**Left-hand turning and facing tool holder for replaceable carbide inserts**

**Who needs it and why**
- Small-batch turning shops that face, and turn up to shoulders, in steel.
- They want one holder for both jobs, and fresh edges without taking it off the lathe.

**What it must fit**
- Tool post, ISO 5610: shank 20 × 20 mm, +0/−0.15.
- Tip 125 mm from the rear end, 25 ± 0.25 mm from the far side and 20 ± 0.2 mm above the base.
- Approach angle 95°.
- Bought insert WNMG 080408: double-sided, six 80° corners, sides square to the faces; inscribed circle 12.7 mm, thickness 4.76 mm, hole 5.16 mm, nose radius 0.8 mm.

**Duty**
- Cuts up to 3 mm deep at 0.3 mm a turn, some interrupted.
- Overhang 30 to 40 mm. The tip may sink 0.03 mm at most.
- Hot chips, oil and external coolant.

**Changing an edge**
- Under a minute, with one key and no more than 6 N·m.
- Only the insert comes off; nothing else may drop into the chip tray.
- Must also work with the holder mounted upside down.
- The same corner, reseated, returns to within 0.05 mm.
- A broken insert must not scrap the holder. Small wearing pieces are sold as spares.

**Limits**
- Mass up to 0.5 kg.
- Nothing more than 15 mm above the tip when clamped, to clear the work.

**Business**
- 4,000 a year, middle price.
- The maker produces lathe tooling. Simple dies and moulds can be paid for; hand fitting at assembly cannot.

The designer's answer:

Angles below are seen from above, anticlockwise from the shank's forward direction, in the plane of the insert's seat.

## What the cut does to the corner

1. **Forces.** A chip of 3 × 0.3 = 0.9 mm² at about 2,000 N/mm² gives 1,800 N downward. I take 700 N for the feed force and 400 N for the force square to it. In turning, the side force on the insert points at about 120°. In facing the two swap, and it points at about 150°. The seat must hold both.

2. **A solid steel shank.** At 40 mm overhang the bending stress is 1,800 × 40 / (20³/6) = 54 N/mm². The tip sinks 1,800 × 40³ / (3 × 210,000 × 20⁴/12) = 0.014 mm. As the tip is 15 mm off the shank's middle, twist adds 1,800 × 15² × 40 / (80,000 × 0.141 × 20⁴) = 0.009 mm. A carbide shank would be stiffer, but its 20 × 20 × 99 mm at 14.5 g/cm³ weighs 0.57 kg, over the limit. I choose 42CrMo4, hardened to about 42 HRC.

## Seating a square-sided insert

3. **Lean the pocket 6° each way.** Lying flat, the insert would rub below its edges. Leaning, its lower edge stands back 4.76 × tan 6° = 0.5 mm. The head's flanks lean with it, 0.35 mm behind the cutting edges. The head's top and both screw holes share the tilt, so one set-up cuts them all.

4. **Three short lands.** Full-length walls would touch wherever insert and pocket happen to differ. A bay 0.2 mm deep leaves one land on each of three walls, which stand toward 25° (a lug), 125° (middle) and 145° (back). A groove of the same depth keeps the insert's lower edges off them. The walls stop 0.5 mm under the insert's top.

5. **A carbide shim under the insert.** Seated on the body, a breaking insert would damage the pocket floor and scrap the holder. The shim is 4.76 mm thick and replaceable.

## Holding it: sideways and down

6. **Both a pin and a top clamp.** With a clamp alone, nothing drives the insert onto the lands, so its position depends on the user's hand. With a pin alone, only friction holds the insert's back down in interrupted cuts. The price is two things to tighten.

7. **A threaded pin on an offset seat.** A lever lock needs a lever, a separate screw and a cavity under the insert. Here one M6 pin does the work. Its 60° taper meets a seat 0.25 mm off the thread's axis, touches on the tip's side only, and is driven toward the walls. The pin's 5 mm head has 0.08 mm to cross in the 5.16 mm hole. The body's thread is tapped 0.1 mm oversize to let the pin lean.

8. **Push at 115°.** I estimate 1.5 kN at 3 N·m, still to be tested. Balanced over the lands, the lug takes 0.28 of it, the middle 0.76 and the back 0.29. Facing takes 0.15 to 0.2 kN off the lug; the pin has put 0.28 × 1.5 = 0.4 kN there, so contact remains.

9. **A clamp on a two-handed screw.** The screw is right-hand in the body and left-hand in the clamp, so the clamp moves 2 mm a turn. Two turns lift it 4 mm, with over 5 mm of full thread left in the body. An ordinary headed screw would need four turns and a lifting spring, and would leave 2 mm less.

10. **Clamp as a lever.** Its heel rests in a recess behind the screw and its pad on the insert. With 5 N·m and friction of 0.12, the screw pulls 5 / (2 × 0.53 mm) = 4.7 kN. The pad gets 3.8 / (3.8 + 12.7) = 0.23 of that, about 1.1 kN. A key in a slot stops the finger turning with the screw, and leaves the slot after 2.5 mm of lift.

## Changing edges in the post

11. **Nothing else loose.** The pin's 9 mm collar is wider than the shim's 8.2 mm hole. Backed off one turn, the collar is still under the insert and keeps the shim in.

12. **Access from both sides.** Pin and screw have a 3 mm hexagon socket in each end. The pin's hole runs through the base, and a 4 mm hole reaches the screw. Both open within 23 mm of the tip, clear of the post at 30 mm overhang.

## Making 4,000 a year

- **Body:** drop forged. A 25 × 25 mm bar weighs 0.61 kg and barely covers the head; over a third would become chips. The forging needs draft and a rounded root at the step. Four sides are milled, then head, pocket and holes in the tilted set-up. After hardening, the pocket, base and far side are ground, and the body is blackened. A 4.5 mm relief opens the far corner.
- **Shim:** pressed and sintered tungsten carbide, ground on both faces. Its recess opens upward, so the press needs no undercut.
- **Lock pin:** turned 42CrMo4, broached, hardened; head and taper ground.
- **Clamp screw:** turned 42CrMo4 with a waist for thread run-out, broached and hardened.
- **Clamp:** investment-cast 42CrMo4, because arch and brow are curved. Heel, key and pad are milled, the thread tapped, and the clamp hardened, ground on top and nickel plated.
- **Bought:** the coated carbide insert.

## Putting it together

1. Clean the pocket and grease the threads.
2. Lay in the shim, recess up.
3. Screw the pin through it and leave it slack.
4. Drop the insert over the pin; tighten the pin to 3 N·m.
5. Start the screw's left-hand end in the clamp.
6. Run the other end into the body, guiding the key into its slot; tighten to 3 to 5 N·m.
7. Check the tip's position.

## Check against the brief

| Target | Verdict |
|---|---|
| Shank 20 × 20, +0/−0.15 | 20 nominal; +0/−0.15 must be called out for grinding, as the general ±0.2 does not hold these limits. The body's tolerances still lack it. To be tested |
| Tip 125, 25 and 20 mm | Met with a nominal insert: 125.0, 25.0 and 20.0. The leaning nose dips 0.1 mm below its own centre. With that centre at 20 mm, an insert at its thin limit (−0.13 mm) would put the tip at about 19.75, too low. So everything cut in the tilted set-up sits 0.1 mm higher above the base: 19.75 + 0.1 = 19.85 with the thinnest insert, 19.9 + 0.13 + 0.1 = 20.13 with the thickest; seat and shim add ±0.025. For 25 ± 0.25, the insert's sideways tolerances are still to be summed |
| Approach 95° | Met: 95.0° |
| Insert WNMG 080408 | Met: 12.7 mm circle, 5 mm pin in its 5.16 mm hole |
| Cuts 3 × 0.3 mm, some interrupted | Shank 54 N/mm²; shocks on lug and pocket to be worked out |
| Chips, oil, coolant | Bare pin and screw rely on grease; to be tested |
| Tip sinks 0.03 mm or less | 0.014 + 0.009 = 0.023 for the plain shank; pocket and clamping add to it. To be tested |
| Change under a minute | To be tested |
| One key, 6 N·m | Met: 3 mm key, 3 and 5 N·m |
| Only the insert comes off | Met: 9 mm collar holds the shim; clamp and screw stay threaded |
| Works upside down | Met: base holes within 23 mm of the tip, overhang 30 mm |
| Reseats within 0.05 mm | To be tested |
| Broken insert spares the holder | Shim, pin, screw and clamp are spares; to be tested |
| 0.5 kg | Met: about 0.4 kg |
| 15 mm above tip | Met: 13.5 mm at the clamp's rear rim |
| Middle price | Not costed: dies and machining still to be priced. No step needs hand fitting |

**Trade-offs and open points**
- The pin must not get the screw's 5 N·m: I estimate that this brings its seat to yield. Nor should it be tightened hard with no insert in place. The user has to know both. Open until the seat bears 5 N·m, or a key limited to 3 N·m is supplied; the pin's load without an insert is still to be worked out.
- The lug is only about 1 mm thick behind the middle of its land, and thinner still at its free end, because wall and front flank converge.
- Steel beside the screw is thin: 0.9 mm at the bottom of the thread and 0.8 mm beside the heel recess. Its stress and the lug's, under pin, screw and cut, must be worked out before release, and both thickened if it is too high.
- Insert thickness varies, so the clamp has to rock in its threads' play.

design.py (build123d, millimetres) builds the pieces and their assembly, and ends with product, the parts list, where each made piece names the folder of its shop programs. Its other words: bodies: what moves as one, the first standing still; joints: a tree, each at 0 in the pose drawn; after: joints that move first; holds_by: the pair that keeps a setting, or hand, or load; stops: copies that meet at the end of a range; couples: gears, screws, belts and cables; order: each copy with the way it comes from, and how far; show: about six seconds of the product at work; stands: false if it is held, hung or bolted down; mounted: what a wall, door or bench holds; comes_out: pulls right out; part_of: the larger machine; yearly: how many are made in a year; spec: the ratings, loads, sizes and flows of such a product; turn: leaves its place by turning; tolerances: datums, sizes and fits that matter, by piece.

FILE: design.py
"""Left-hand turning tool holder MWLNL 2020 K08: top clamp and lock pin, for WNMG 0804 inserts."""
from math import cos, radians, sin, tan

from build123d import *


# Insert, ISO 1832 WNMG 080408
INSERT_IC, INSERT_T, INSERT_HOLE, NOSE_R, NOSE_ANGLE = 12.7, 4.76, 5.16, 0.8, 80
INSERT_MOUTH, EDGE_LAND = 5.7, 0.25
GROOVE_DEPTH, FIELD_H, BAND_DEPTH = 0.25, 0.12, 0.1
ARROW = [(7.8, 0), (4.5, 2.0), (3.7, 2.6), (2.3, 1.6), (3.5, 0.8)]  # half of a seating pad, along its corner
BAND_AT, BAND_SIZE, BAND_ANGLE = (4.6, -0.7), (3.0, 1.3), -30
STUD_D, STUDS = 1.45, [(4.8, 43), (4.2, 60), (4.8, 77)]  # radius, and angle from a corner

# Shank and tip, ISO 5610
SHANK, LENGTH, TIP_OFFSET, APPROACH = 20, 125, 25, 95
RAKE = 6  # negative rake and inclination
NOSE_DIP = 0.1  # the leaning nose dips that much below its own centre, so the whole tilted set-up sits higher
SHANK_CHAMFER, END_CHAMFER, RUN_OUT_R = 1, 0.5, 1.5

# Head; its faces are given in the pocket's plane as (direction of the normal, distance from the insert's centre)
HEAD_L, STEP_ANGLE, STEP_R, HEAD_CHAMFER = 26, 20, 1, 0.3
FLARE_X, FLARE_ANGLE, FLARE_R = 111, 25, 10  # at the base
FLANK, CORNER_CUT, LUG_END = 6, 13.7, 4.3
WALL_DROP = 0.5  # the walls end under the insert's edges
RELIEF_D, RELIEF_AT = 4.5, (8.2, 77)
WALL_RELIEF, BAY_R, BAY_ENDS = 0.2, 2.5, (-1.2, 2.8)  # a bay along the middle and back wall leaves three short lands
LANDS_ALONG = (3, -3, 5)  # the middle of each land, along its wall
EDGE_GROOVE_W, EDGE_GROOVE_R = 1.2, 3  # keeps the insert's lower edges off the lands
RECESS_D, RECESS_DEPTH = 9.6, 1.5  # for the clamp's heel
SLOT_W, SLOT_L, SLOT_DEPTH = 4, 4.5, 4.5  # for the clamp's key
TAP_DEPTH, DRILL_DEPTH, ACCESS_D = 17, 19, 4  # the screw's hole, from the head's top; open below for a hexagon key
MOUTH_D, PIN_MOUTH_DEPTH = 6.2, 3  # both threads begin under a plain bore
SEAT_OFFSET, SEAT_ANGLE = 0.25, 30  # the pin's seat lies off its thread, toward the walls
PUSH = 115  # the way in which the pin drives the insert: onto all three lands, most on the middle one

# Threads, ISO 261 M6, and sockets for an ISO 2936 key of 3
THREAD, PITCH, POINT_D = 6, 1, 4.3
TAP_DRILL, WAIST_D = 5, 4.6
CREST_D, THREAD_PLAY = 5.96, 0.12  # outside threads are ISO 965 class 6g, their flanks near its low limit
TAP_OVERSIZE = 0.1  # the body is tapped 6H + 0.1, so that the pin can lean and the clamp can rock
SOCKET_AF, PILOT_D, DRILL_POINT = 3.05, 3.1, 140
PIN_SOCKET, SCREW_SOCKET, CHIP_ROOM = 2.5, 3.5, 0.5  # depths

# Shim
SHIM_IC, SHIM_T, SHIM_NOSE_R = 12.5, 4.76, 1.2
SHIM_FOOT, SHIM_SET_BACK = 0.25, 0.15  # its foot clears the corner between floor and walls
SHIM_HOLE, SHIM_RECESS_D, SHIM_LEDGE = 8.2, 9.4, 2.65  # the pin's barrel holds it in the pocket, and the collar keeps it captive

# Lock pin; heights from the pocket floor
PIN_HEAD_D, PIN_CHAMFER, PIN_MOUTH = 5, 0.25, 3.6
PIN_L, PIN_TOP, PIN_HEAD_L, NECK_D, NECK_FILLET = 20, 9.3, 3, 4.8, 1
COLLAR_D, COLLAR_TOP, COLLAR_T, BARREL_D = 9, 3.5, 0.7, 8
WAIST_FOOT, WAIST_FILLETS = -4, (1.5, 0.8)

# Clamp and its screw; heights from the insert's top
SCREW_AT, FINGER_WAY = (17, 133), -45  # radius and angle from the insert's centre; the finger's direction
BOSS_D, FINGER_W, REACH, NECK_R, BROW_R, CLAMP_ROUND = 9.6, 5.8, 13.4, 1.2, 6, 1.4
CLAMP_H, ARCH_H, ARCH_R, HEEL_X, HEEL_H = 9, 3, 1.5, -3.2, 0.8
PAD_X, PAD_H = 12, 0.5  # the pad ends in a straight step, short of the insert's spare edges
KEY_X, KEY_W, KEY_DEPTH, KEY_CHAMFER = 3.2, 3.8, 2.5, 0.5  # keeps the finger over the insert through the screw's last turn
SKIRT_D, SKIRT_TOP = 9.2, -0.2  # the foot of the boss, cut true to its thread
CROWN_STOCK, FOOT_STOCK = 0.8, 0.5
SCREW_L, SCREW_THREAD_L, SCREW_TOP, SCREW_TURNS = 22, 8.5, 8.7, 2


def polar(radius, angle):
    return Vector(radius * cos(radians(angle)), radius * sin(radians(angle)))


def corners(*faces):
    """Where each face, given as (direction of its normal, distance), meets the next."""
    return [(polar(d, b - 90) - polar(e, a - 90)) / sin(radians(b - a)) for (a, d), (b, e) in zip(faces, faces[1:])]


SIDE, STEP_X = SHANK / 2, LENGTH - HEAD_L
FLARE_LEAN = tan(radians(RAKE)) * (1 - 1 / tan(radians(FLARE_ANGLE)))  # mm along the shank for each mm of height
INSERT_TOP = SHIM_T + INSERT_T
HEAD_TOP = INSERT_TOP - WALL_DROP
HEEL_Z = -WALL_DROP - RECESS_DEPTH
SOLE_Z, KEY_Z = HEEL_Z + HEEL_H, HEEL_Z - KEY_DEPTH
MAIN, FRONT = -APPROACH, 180 - NOSE_ANGLE - APPROACH  # the normals of the main and the end cutting edge
TIP_WAY = (MAIN + FRONT) / 2
WALLS = [MAIN + 120, FRONT + 120, MAIN + 240]  # lug, middle and back wall; the middle one keeps the insert from turning in the cut
NOSE_CENTRE = polar((INSERT_IC / 2 - NOSE_R) / sin(radians(NOSE_ANGLE / 2)), TIP_WAY)
TIP, TILT = Vector(LENGTH - NOSE_R, SIDE - TIP_OFFSET + NOSE_R, SHANK + NOSE_DIP), Rot(0, RAKE, 0) * Rot(RAKE, 0, 0)
POCKET = Pos(TIP) * TILT * Pos(-NOSE_CENTRE - (0, 0, INSERT_TOP))  # on the pocket's floor, under the insert's centre
# Slack, the pin stands free in the middle of the insert's hole. Locked, its seat has pushed it across the thread's play onto the insert
PIN_TRAVEL = (INSERT_HOLE - PIN_HEAD_D) / 2
PIN_XY, SEAT_XY, SEAT_D = polar(PIN_TRAVEL, PUSH), polar(SEAT_OFFSET, PUSH), BARREL_D + 2 * (SEAT_OFFSET - PIN_TRAVEL)
SCREW_XY, RELIEF_XY = polar(*SCREW_AT), polar(*RELIEF_AT)
HEAD_FACES = [(MAIN, FLANK), (FRONT, FLANK), (45, CORNER_CUT)]
POCKET_FACES = [(90, LUG_END), *[(wall, INSERT_IC / 2) for wall in WALLS]]
LANDS = [polar(INSERT_IC / 2, wall) + polar(along, wall + 90) for wall, along in zip(WALLS, LANDS_ALONG)]
GROOVE_FACES = [(270, FLANK), *[(wall, INSERT_IC / 2 + WALL_RELIEF) for wall in WALLS], (270, FLANK)]
BAY = [(wall, INSERT_IC / 2 + WALL_RELIEF - BAY_R) for wall in WALLS[1:]]
BAY_CENTRES = corners((WALLS[1] - 90, -BAY_ENDS[0]), *BAY, (WALLS[2] + 90, BAY_ENDS[1]))
PIN_FOOT = PIN_TOP - PIN_L
TAPER_FOOT = (WAIST_D - BARREL_D) / 2 / tan(radians(SEAT_ANGLE))
SCREW_FOOT = SCREW_TOP - SCREW_L


def trigon(circle, nose):
    """The insert's shape round that inscribed circle, a corner on +x."""
    edges = [(corner + hand * (90 - NOSE_ANGLE / 2), circle / 2) for corner in (0, 120, 240) for hand in (-1, 1)]
    with BuildSketch() as outline:
        Polygon(*corners(*edges, edges[0]), align=None)
        fillet(outline.vertices().sort_by_distance((0, 0, 0))[-3:], nose)
    return outline.sketch


def point_length(diameter):
    return diameter / 2 / tan(radians(DRILL_POINT / 2))


def drilled(diameter, depth):
    """A drilled hole with its point, from z = 0 down."""
    with BuildPart() as hole:
        with BuildSketch(Plane.XZ):
            Polygon((0, 0), (0, -depth - point_length(diameter)), (diameter / 2, -depth), (diameter / 2, 0), align=None)
        revolve(axis=Axis.Z)
    return hole.part


def socket(depth):
    """A hexagon socket over its pilot hole, from z = 0 down."""
    with BuildPart() as hollow:
        add(drilled(PILOT_D, depth + CHIP_ROOM))
        with BuildSketch():
            RegularPolygon(SOCKET_AF / 2, 6, major_radius=False)
        extrude(amount=-depth)
    return hollow.part


def make_body():
    floor, top, high = Plane(POCKET), Plane(POCKET).offset(HEAD_TOP), SHANK + 6
    with BuildPart() as body:
        # Shank, and the leaning flare under the insert
        Box(LENGTH, SHANK, high, align=(Align.MIN, Align.CENTER, Align.MIN))
        with BuildSketch() as plan:
            flare_end = Vector(FLARE_X, -SIDE) + polar(SHANK, -FLARE_ANGLE)
            Polygon((STEP_X, 0), (STEP_X, -SIDE), (FLARE_X, -SIDE), flare_end, (flare_end.X, 0), align=None)
            fillet(plan.vertices().sort_by_distance((FLARE_X, -SIDE, 0))[0], FLARE_R)
        extrude(amount=high, dir=(FLARE_LEAN, 0, 1))
        with BuildSketch(Plane.XZ) as step:
            step_end = Vector(STEP_X, SHANK) + polar(SIDE, 90 - STEP_ANGLE)
            Polygon((0, SHANK), (STEP_X, SHANK), step_end, (0, step_end.Y), align=None)
            fillet(step.vertices().sort_by_distance((STEP_X, SHANK, 0))[0], STEP_R)
        extrude(amount=SHANK, both=True, mode=Mode.SUBTRACT)
        chamfer(body.edges().group_by(Axis.X)[0], END_CHAMFER)
        # Long chamfers, running out at the step
        with BuildPart(mode=Mode.SUBTRACT):
            with BuildSketch(Plane.XZ.offset(SIDE)):
                with Locations((0, SIDE)), GridLocations(0, SHANK + 2 * (RUN_OUT_R - SHANK_CHAMFER), 1, 2):
                    SlotOverall(2 * STEP_X, 2 * RUN_OUT_R)
            extrude(amount=-1.2 * SHANK_CHAMFER, taper=45)
            mirror(about=Plane.XZ)
        # The head's top and flanks lean with the pocket
        with BuildSketch(top) as head:
            Polygon(*corners((180, LENGTH), (270, SHANK), (0, -FLANK), *HEAD_FACES, (90, SHANK), (180, LENGTH)), align=None)
            fillet(head.vertices().sort_by_distance(NOSE_CENTRE)[0], NOSE_R)
        extrude(amount=-2 * SHANK, mode=Mode.INTERSECT)
        rim = body.faces().filter_by(top).sort_by(Axis.Z)[-1].edges()
        chamfer(rim.sort_by(Axis.X)[1:], HEAD_CHAMFER)
        # Pocket for ISO 1832 WNMG 08 on its shim, with the corner relief
        with BuildSketch(floor):
            Polygon(*corners((0, SIDE), *POCKET_FACES, (270, SIDE), (0, SIDE)), align=None)
            with Locations(RELIEF_XY):
                Circle(RELIEF_D / 2)
        extrude(amount=INSERT_TOP, mode=Mode.SUBTRACT)
        # Bay and edge groove in the walls
        with BuildSketch(floor):
            Polygon(*BAY_CENTRES, align=None)
            offset(amount=BAY_R)
        extrude(amount=INSERT_TOP, mode=Mode.SUBTRACT)
        with BuildSketch(floor.offset(SHIM_T)) as groove:
            Polygon(*corners(*GROOVE_FACES), align=None)
            fillet(groove.vertices().sort_by(Axis.Y)[-2:], EDGE_GROOVE_R)
        extrude(amount=EDGE_GROOVE_W / 2, both=True, mode=Mode.SUBTRACT)
        # Lock pin's thread, and the offset seat that drives the pin toward the walls
        with Locations(POCKET):
            Hole((THREAD + TAP_OVERSIZE) / 2, SHANK)
            add(drilled(MOUTH_D, PIN_MOUTH_DEPTH), mode=Mode.SUBTRACT)
        with Locations(POCKET * Pos(SEAT_XY)):
            CounterSinkHole(1, SEAT_D / 2, SHIM_T, 2 * SEAT_ANGLE)
        # Heel recess, clamp screw's thread and key slot
        with Locations(top.location * Pos(SCREW_XY)):
            CounterBoreHole(ACCESS_D / 2, RECESS_D / 2, RECESS_DEPTH, 2 * SHANK)
            Hole((THREAD + TAP_OVERSIZE) / 2, TAP_DEPTH)
            add([drilled(MOUTH_D, SLOT_DEPTH), drilled(TAP_DRILL, DRILL_DEPTH)], mode=Mode.SUBTRACT)
        with BuildSketch(top):
            with Locations(SCREW_XY + polar(SLOT_L / 2, FINGER_WAY)):
                SlotCenterToCenter(SLOT_L, SLOT_W, rotation=FINGER_WAY)
        extrude(amount=-SLOT_DEPTH, mode=Mode.SUBTRACT)
    return body.part


def shim_bore(past):
    """The shim's hole and the countersunk recess for the pin's collar, running past both faces."""
    hole, recess = SHIM_HOLE / 2, SHIM_RECESS_D / 2
    with BuildPart() as bore:
        with BuildSketch(Plane.XZ):
            Polygon((0, -past), (hole, -past), (hole, SHIM_LEDGE - recess + hole), (recess, SHIM_LEDGE),
                    (recess, SHIM_T + past), (0, SHIM_T + past), align=None)
        revolve(axis=Axis.Z)
    return bore.part


def make_shim(stock=0):
    """With stock, as sintered: that much thicker on each face."""
    with BuildPart() as shim:
        with BuildSketch(Plane.XY.offset(SHIM_FOOT)):
            add(trigon(SHIM_IC, SHIM_NOSE_R))
        extrude(amount=SHIM_T - SHIM_FOOT + stock)
        with BuildSketch(Plane.XY.offset(SHIM_FOOT)):
            add(trigon(SHIM_IC - 2 * SHIM_SET_BACK, SHIM_NOSE_R - SHIM_SET_BACK))
        extrude(amount=-SHIM_FOOT - stock, taper=30)
        add(shim_bore(past=1), mode=Mode.SUBTRACT)
    return shim.part


def pin_outline():
    """(radius, height, fillet) from the top down: head, neck, collar, barrel, taper, waist and thread."""
    head, neck, collar, barrel, waist, crest = (d / 2 for d in (PIN_HEAD_D, NECK_D, COLLAR_D, BARREL_D, WAIST_D, CREST_D))
    chin, collar_foot = PIN_TOP - PIN_HEAD_L, COLLAR_TOP - COLLAR_T
    return [(head - PIN_CHAMFER, PIN_TOP, 0), (head, PIN_TOP - PIN_CHAMFER, 0), (head, chin, 0), (neck, chin - 4 * (head - neck), 0),
            (neck, COLLAR_TOP, NECK_FILLET), (collar, COLLAR_TOP, 0), (collar, collar_foot, 0), (barrel, collar_foot - collar + barrel, 0),
            (barrel, 0, 0), (waist, TAPER_FOOT, WAIST_FILLETS[0]), (waist, WAIST_FOOT, WAIST_FILLETS[1]),
            (crest, WAIST_FOOT - crest + waist, 0), (crest, PIN_FOOT + crest - waist, 0), (waist, PIN_FOOT, 0)]


def make_lock_pin():
    with BuildPart() as pin:
        with BuildSketch(Plane.XZ) as section:
            Polygon((0, PIN_TOP), *[(r, z) for r, z, _ in pin_outline()], (0, PIN_FOOT), align=None)
            for r, z, radius in pin_outline():
                if radius:
                    fillet(section.vertices().sort_by_distance((r, z, 0))[0], radius)
        revolve(axis=Axis.Z)
        # A socket in each end
        with Locations(Pos(0, 0, PIN_TOP), Location((0, 0, PIN_FOOT), (180, 0, 0))):
            add(socket(PIN_SOCKET), mode=Mode.SUBTRACT)
        with Locations((0, 0, PIN_TOP)):
            CounterSinkHole(1, PIN_MOUTH / 2, 1, 90)
    return pin.part


def screw_outline():
    """(radius, height) from the top down: left-hand thread, waist and right-hand thread."""
    crest, waist, point = CREST_D / 2, WAIST_D / 2, POINT_D / 2
    upper = [(point, SCREW_TOP), (crest, SCREW_TOP - crest + point),
             (crest, SCREW_TOP - SCREW_THREAD_L + crest - waist), (waist, SCREW_TOP - SCREW_THREAD_L)]
    return upper + [(r, SCREW_TOP + SCREW_FOOT - z) for r, z in reversed(upper)]


def make_clamp_screw():
    with BuildPart() as screw:
        with BuildSketch(Plane.XZ):
            Polygon((0, SCREW_TOP), *screw_outline(), (0, SCREW_FOOT), align=None)
        revolve(axis=Axis.Z)
        # A socket in each end
        with Locations(Pos(0, 0, SCREW_TOP), Location((0, 0, SCREW_FOOT), (180, 0, 0))):
            add(socket(SCREW_SOCKET), mode=Mode.SUBTRACT)
    return screw.part


def clamp_casting():
    """The clamp as cast, with stock on top, heel, key and pad. The finger points along +x."""
    foot, crown = HEEL_Z - FOOT_STOCK, CLAMP_H + CROWN_STOCK
    with BuildPart() as casting:
        with BuildSketch(Plane.XY.offset(foot)) as plan:
            Circle(BOSS_D / 2)
            Rectangle(REACH + 1, FINGER_W, align=(Align.MIN, Align.CENTER))
            fillet(plan.vertices().filter_by_position(Axis.X, 1, BOSS_D / 2), NECK_R)
        extrude(amount=crown - foot)
        # Arch under the finger, and the brow that lets chips pass
        with BuildSketch(Plane.XZ) as side:
            Polygon((0, foot), (BOSS_D / 2, foot), (BOSS_D / 2, ARCH_H), (PAD_X - 1.2, ARCH_H), (PAD_X - 0.2, -FOOT_STOCK),
                    (REACH, -FOOT_STOCK), (REACH, crown), (0, crown), align=None)
            fillet(side.vertices().filter_by_position(Axis.Y, ARCH_H - 1, ARCH_H + 1), ARCH_R)
            fillet(side.vertices().sort_by_distance((REACH, crown, 0))[0], BROW_R)
        revolve(axis=Axis.Z, mode=Mode.INTERSECT)
        fillet(casting.edges().group_by(Axis.Z)[-1].sort_by(Axis.X)[0], CLAMP_ROUND)
        with BuildSketch(Plane.XY.offset(KEY_Z)):
            Circle(BOSS_D / 2)
            with Locations((KEY_X - FOOT_STOCK, 0)):
                Rectangle(BOSS_D, KEY_W + 2 * FOOT_STOCK, align=(Align.MIN, Align.CENTER), mode=Mode.INTERSECT)
        extrude(amount=foot - KEY_Z)
    return casting.part


def make_clamp():
    with BuildPart() as clamp:
        add(clamp_casting())
        # Flat top
        with BuildSketch(Plane.XZ):
            Polygon((-REACH, HEEL_Z), (HEEL_X, HEEL_Z), (HEEL_X, SOLE_Z), (REACH / 2, SOLE_Z), (REACH / 2, PAD_H), (PAD_X, PAD_H),
                    (PAD_X, 0), (2 * REACH, 0), (2 * REACH, CLAMP_H), (-REACH, CLAMP_H), align=None)
        extrude(amount=BOSS_D, both=True, mode=Mode.INTERSECT)
        # Key that enters the body's slot
        with BuildSketch(Plane.YZ.offset(KEY_X)) as key:
            with Locations((0, KEY_Z)):
                Rectangle(KEY_W, SOLE_Z - KEY_Z, align=(Align.CENTER, Align.MIN))
            chamfer(key.vertices().group_by(Axis.Y)[0], KEY_CHAMFER)
        extrude(amount=BOSS_D / 2 - KEY_X)
        # Skirt that enters the body's recess
        with BuildSketch(Plane.XY.offset(SKIRT_TOP)):
            Circle(BOSS_D)
            Circle(SKIRT_D / 2, mode=Mode.SUBTRACT)
        extrude(amount=KEY_Z, mode=Mode.SUBTRACT)
        Hole(THREAD / 2)  # M6 left-hand
    return clamp.part


def make_insert():
    face, floor = Plane.XY.offset(INSERT_T / 2), Plane.XY.offset(INSERT_T / 2 - GROOVE_DEPTH)
    studs = [polar(r, a + corner) for corner in (0, 120, 240) for r, a in STUDS]
    with BuildPart() as insert:
        add(trigon(INSERT_IC, NOSE_R))
        extrude(amount=INSERT_T / 2)
        # The chip groove falls away from the edge's land and gives the rake
        with BuildSketch(face):
            add(trigon(INSERT_IC - 2 * EDGE_LAND, NOSE_R - EDGE_LAND))
        extrude(amount=-GROOVE_DEPTH, taper=60, mode=Mode.SUBTRACT)
        with BuildSketch(floor):
            Polygon(*studs, align=None)
        extrude(amount=FIELD_H, taper=45)
        # Seating pads and studs rise to the edge's height
        with BuildSketch(floor):
            with PolarLocations(0, 3):
                Polygon(*ARROW, *[(x, -y) for x, y in ARROW[:0:-1]], align=None)
        extrude(amount=GROOVE_DEPTH, taper=35)
        with BuildSketch(floor):
            with Locations(*studs):
                Circle(STUD_D / 2)
        extrude(amount=GROOVE_DEPTH, taper=35)
        with BuildSketch(face):
            with PolarLocations(0, 3), Locations(BAND_AT):
                Rectangle(*BAND_SIZE, rotation=BAND_ANGLE)
        extrude(amount=-BAND_DEPTH, taper=45, mode=Mode.SUBTRACT)
        with Locations(floor.offset(FIELD_H)):
            CounterSinkHole(INSERT_HOLE / 2, INSERT_MOUTH / 2, counter_sink_angle=90)
        mirror(about=Plane.XY)
    return insert.part


if __name__ == "__main__":
    assembly = Compound(children=[
        Location() * make_body(),  # Body-1
        POCKET * Rot(0, 0, TIP_WAY) * make_shim(),  # Shim-1
        POCKET * Location(PIN_XY, 30) * make_lock_pin(),  # Lock pin-1
        POCKET * Location((0, 0, SHIM_T + INSERT_T / 2), TIP_WAY) * make_insert(),  # Insert-1
        POCKET * Location(SCREW_XY + (0, 0, INSERT_TOP), 30) * make_clamp_screw(),  # Clamp screw-1
        POCKET * Location(SCREW_XY + (0, 0, INSERT_TOP), FINGER_WAY) * make_clamp(),  # Clamp-1
    ])


def in_pocket(point, height=0):
    return (POCKET * Pos(point + (0, 0, height))).position


def thread(male, start, end, **hand):
    return {"male": male, "d": THREAD, "pitch": PITCH, "from": start, "to": end, **hand}


UP = Plane(POCKET).z_dir
SLACK, SCREW_OUT, CLAMP_RISE = 360 * SCREW_TURNS, 360 * SCREW_L / PITCH, 2 * PITCH / 360
PIN_SLACK, PIN_OUT = 360, -360 * round(PIN_FOOT - 0.5) / PITCH
ASIDE, LIFT = -75, 10  # the clamp swings aside, and the insert lifts off the pin
CUT = Vector(-400, 700, -1800)  # radial, feed and main force of a medium cut in steel, N
product = {
    "name": "Turning tool holder MWLNL 2020 K08",
    "yearly": 4000,
    "pieces": {
        "Body": {"folder": "body", "material": "alloy steel 42CrMo4", "finish": "blackened steel", "threads": [
            thread(False, in_pocket(Vector(), -PIN_MOUTH_DEPTH), in_pocket(Vector(), -POCKET.position.Z)),
            thread(False, in_pocket(SCREW_XY, HEAD_TOP - SLOT_DEPTH), in_pocket(SCREW_XY, HEAD_TOP - TAP_DEPTH))]},
        "Shim": {"folder": "shim", "material": "tungsten carbide", "finish": "grey steel"},
        # Pin and screw are not blackened: their sockets keep the dark skin of the quench
        "Lock pin": {"folder": "lock_pin", "material": "alloy steel 42CrMo4", "finish": "steel", "inside": "blackened steel", "threads": [
            thread(True, [0, 0, PIN_FOOT], [0, 0, WAIST_FOOT])]},
        "Clamp screw": {"folder": "clamp_screw", "material": "alloy steel 42CrMo4", "finish": "steel", "inside": "blackened steel", "threads": [
            thread(True, [0, 0, SCREW_FOOT], [0, 0, SCREW_FOOT + SCREW_THREAD_L]),
            thread(True, [0, 0, SCREW_TOP], [0, 0, SCREW_TOP - SCREW_THREAD_L], left=True)]},
        "Clamp": {"folder": "clamp", "material": "alloy steel 42CrMo4", "finish": "satin nickel", "threads": [
            thread(False, [0, 0, CLAMP_H], [0, 0, SOLE_Z], left=True)]},
        # The gold is the colour of titanium nitride
        "Insert": {"bought": "turning insert ISO 1832 WNMG 080408, TiN-coated carbide", "material": "tungsten carbide", "finish": "gold", "grams": 9},
    },
    "bodies": {"holder": ["Body-1", "Shim-1"], "pin": ["Lock pin-1"], "screw": ["Clamp screw-1"], "clamp": ["Clamp-1"], "insert": ["Insert-1"]},
    "joints": [
        {"name": "screw", "type": "screw", "on": "holder", "moves": "screw", "at": in_pocket(SCREW_XY), "axis": UP, "pitch": PITCH, "range": [0, SCREW_OUT], "comes_out": True},
        {"name": "clamp", "type": "turn-slide", "on": "holder", "moves": "clamp", "at": in_pocket(SCREW_XY), "axis": UP, "comes_out": True,
         "range": {"slide": [0, CLAMP_RISE * SCREW_OUT], "turn": [ASIDE, -ASIDE]}, "after": {"screw": SLACK}},
        {"name": "pin", "type": "screw", "on": "holder", "moves": "pin", "at": in_pocket(PIN_XY), "axis": UP, "pitch": PITCH, "range": [0, PIN_OUT], "comes_out": True,
         "after": {"screw": SLACK, "clamp.turn": ASIDE, "insert.slide": LIFT}},
        # Once off the pin, the insert can also be flipped for its other three corners
        {"name": "insert", "type": "turn-slide", "on": "holder", "moves": "insert", "at": in_pocket(Vector()), "axis": UP, "comes_out": True,
         "range": {"slide": [0, LIFT], "turn": [0, 360]}, "after": {"screw": SLACK, "clamp.turn": ASIDE, "pin": PIN_SLACK, "insert.slide": LIFT},
         "holds_by": ["Clamp-1", "Insert-1"]},  # the lock pin holds it as well
    ],
    # The screw rises one pitch a turn out of the body, and the clamp one more on the left-hand thread
    "couples": [{"follows": "clamp.slide", "drive": "screw", "ratio": CLAMP_RISE, "between": ["Clamp-1", "Clamp screw-1"], "left": True}],
    "stops": [{"joint": "screw", "at": 0, "between": ["Clamp-1", "Insert-1"]},
              {"joint": "pin", "at": 0, "between": ["Lock pin-1", "Body-1"]}],
    "order": [
        {"put": ["Body-1"]},
        {"put": ["Shim-1"], "from": UP, "travel": 15},
        {"put": ["Lock pin-1"], "from": UP, "travel": 25},
        {"put": ["Insert-1"], "from": UP, "travel": 15},
        {"group": "top clamp", "steps": [{"put": ["Clamp screw-1"]}, {"put": ["Clamp-1"], "from": UP, "travel": 15}]},
        {"put": ["@top clamp"], "from": UP, "travel": 25},
    ],
    "show": [  # indexing to a fresh corner
        {"move": {"screw": SLACK}, "seconds": 1},
        {"move": {"clamp.turn": ASIDE, "pin": PIN_SLACK}, "seconds": 0.8},
        {"move": {"insert.slide": LIFT}, "seconds": 0.6},
        {"move": {"insert.turn": 120}, "seconds": 0.9},
        {"move": {"insert.slide": 0}, "seconds": 0.6},
        {"move": {"clamp.turn": 0, "pin": 0}, "seconds": 0.8},
        {"move": {"screw": 0}, "seconds": 1},
    ],
    "part_of": "metal lathe",
    "stands": False,
    "mounted": ["Body-1"],  # by its shank, in the tool post
    "tolerances": {
        "Body": {"general": "ISO 2768-mK", "datums": [[LENGTH / 2, 0, 0], in_pocket(Vector(), -2.6), [LENGTH / 2, SIDE, SIDE]], "features": [
            {"at": in_pocket(polar(6, TIP_WAY)), "place": 0.03},
            *[{"at": in_pocket(land, SHIM_T + 2), "place": 0.025} for land in LANDS],
            {"at": in_pocket(SEAT_XY + polar(SEAT_D / 2 - 0.5 * tan(radians(SEAT_ANGLE)), PUSH), -0.5), "position": 0.05},  # the seat's cone, to the pin's hole
            {"at": in_pocket(SCREW_XY - polar(4, FINGER_WAY), HEAD_TOP - RECESS_DEPTH), "place": 0.05}]},
        "Shim": {"datums": [[7, 0, 0]], "features": [{"at": [7, 0, SHIM_T], "place": 0.02}]},
        "Lock pin": {"datums": [[BARREL_D / 2, 0, 1]], "features": [{"at": [PIN_HEAD_D / 2, 0, PIN_TOP - 1], "size": "h9", "position": 0.03}]},
        "Clamp": {"datums": [[HEEL_X - 0.7, 0, HEEL_Z]], "features": [{"at": [PAD_X + 0.7, 0, 0], "place": 0.04}]},
    },
    "spec": {
        "size": [LENGTH, TIP_OFFSET, None],
        "grams": 400,
        "mates": [["Body-1", "WNMG 08 pocket"], ["Insert-1", "WNMG 08"]],
        "loads": [{"on": "Insert-1", "newtons": CUT.length, "way": CUT.normalized(), "at": TIP},
                  {"joint": "screw", "newton_metres": 5}, {"joint": "pin", "newton_metres": 3}],
    },
}
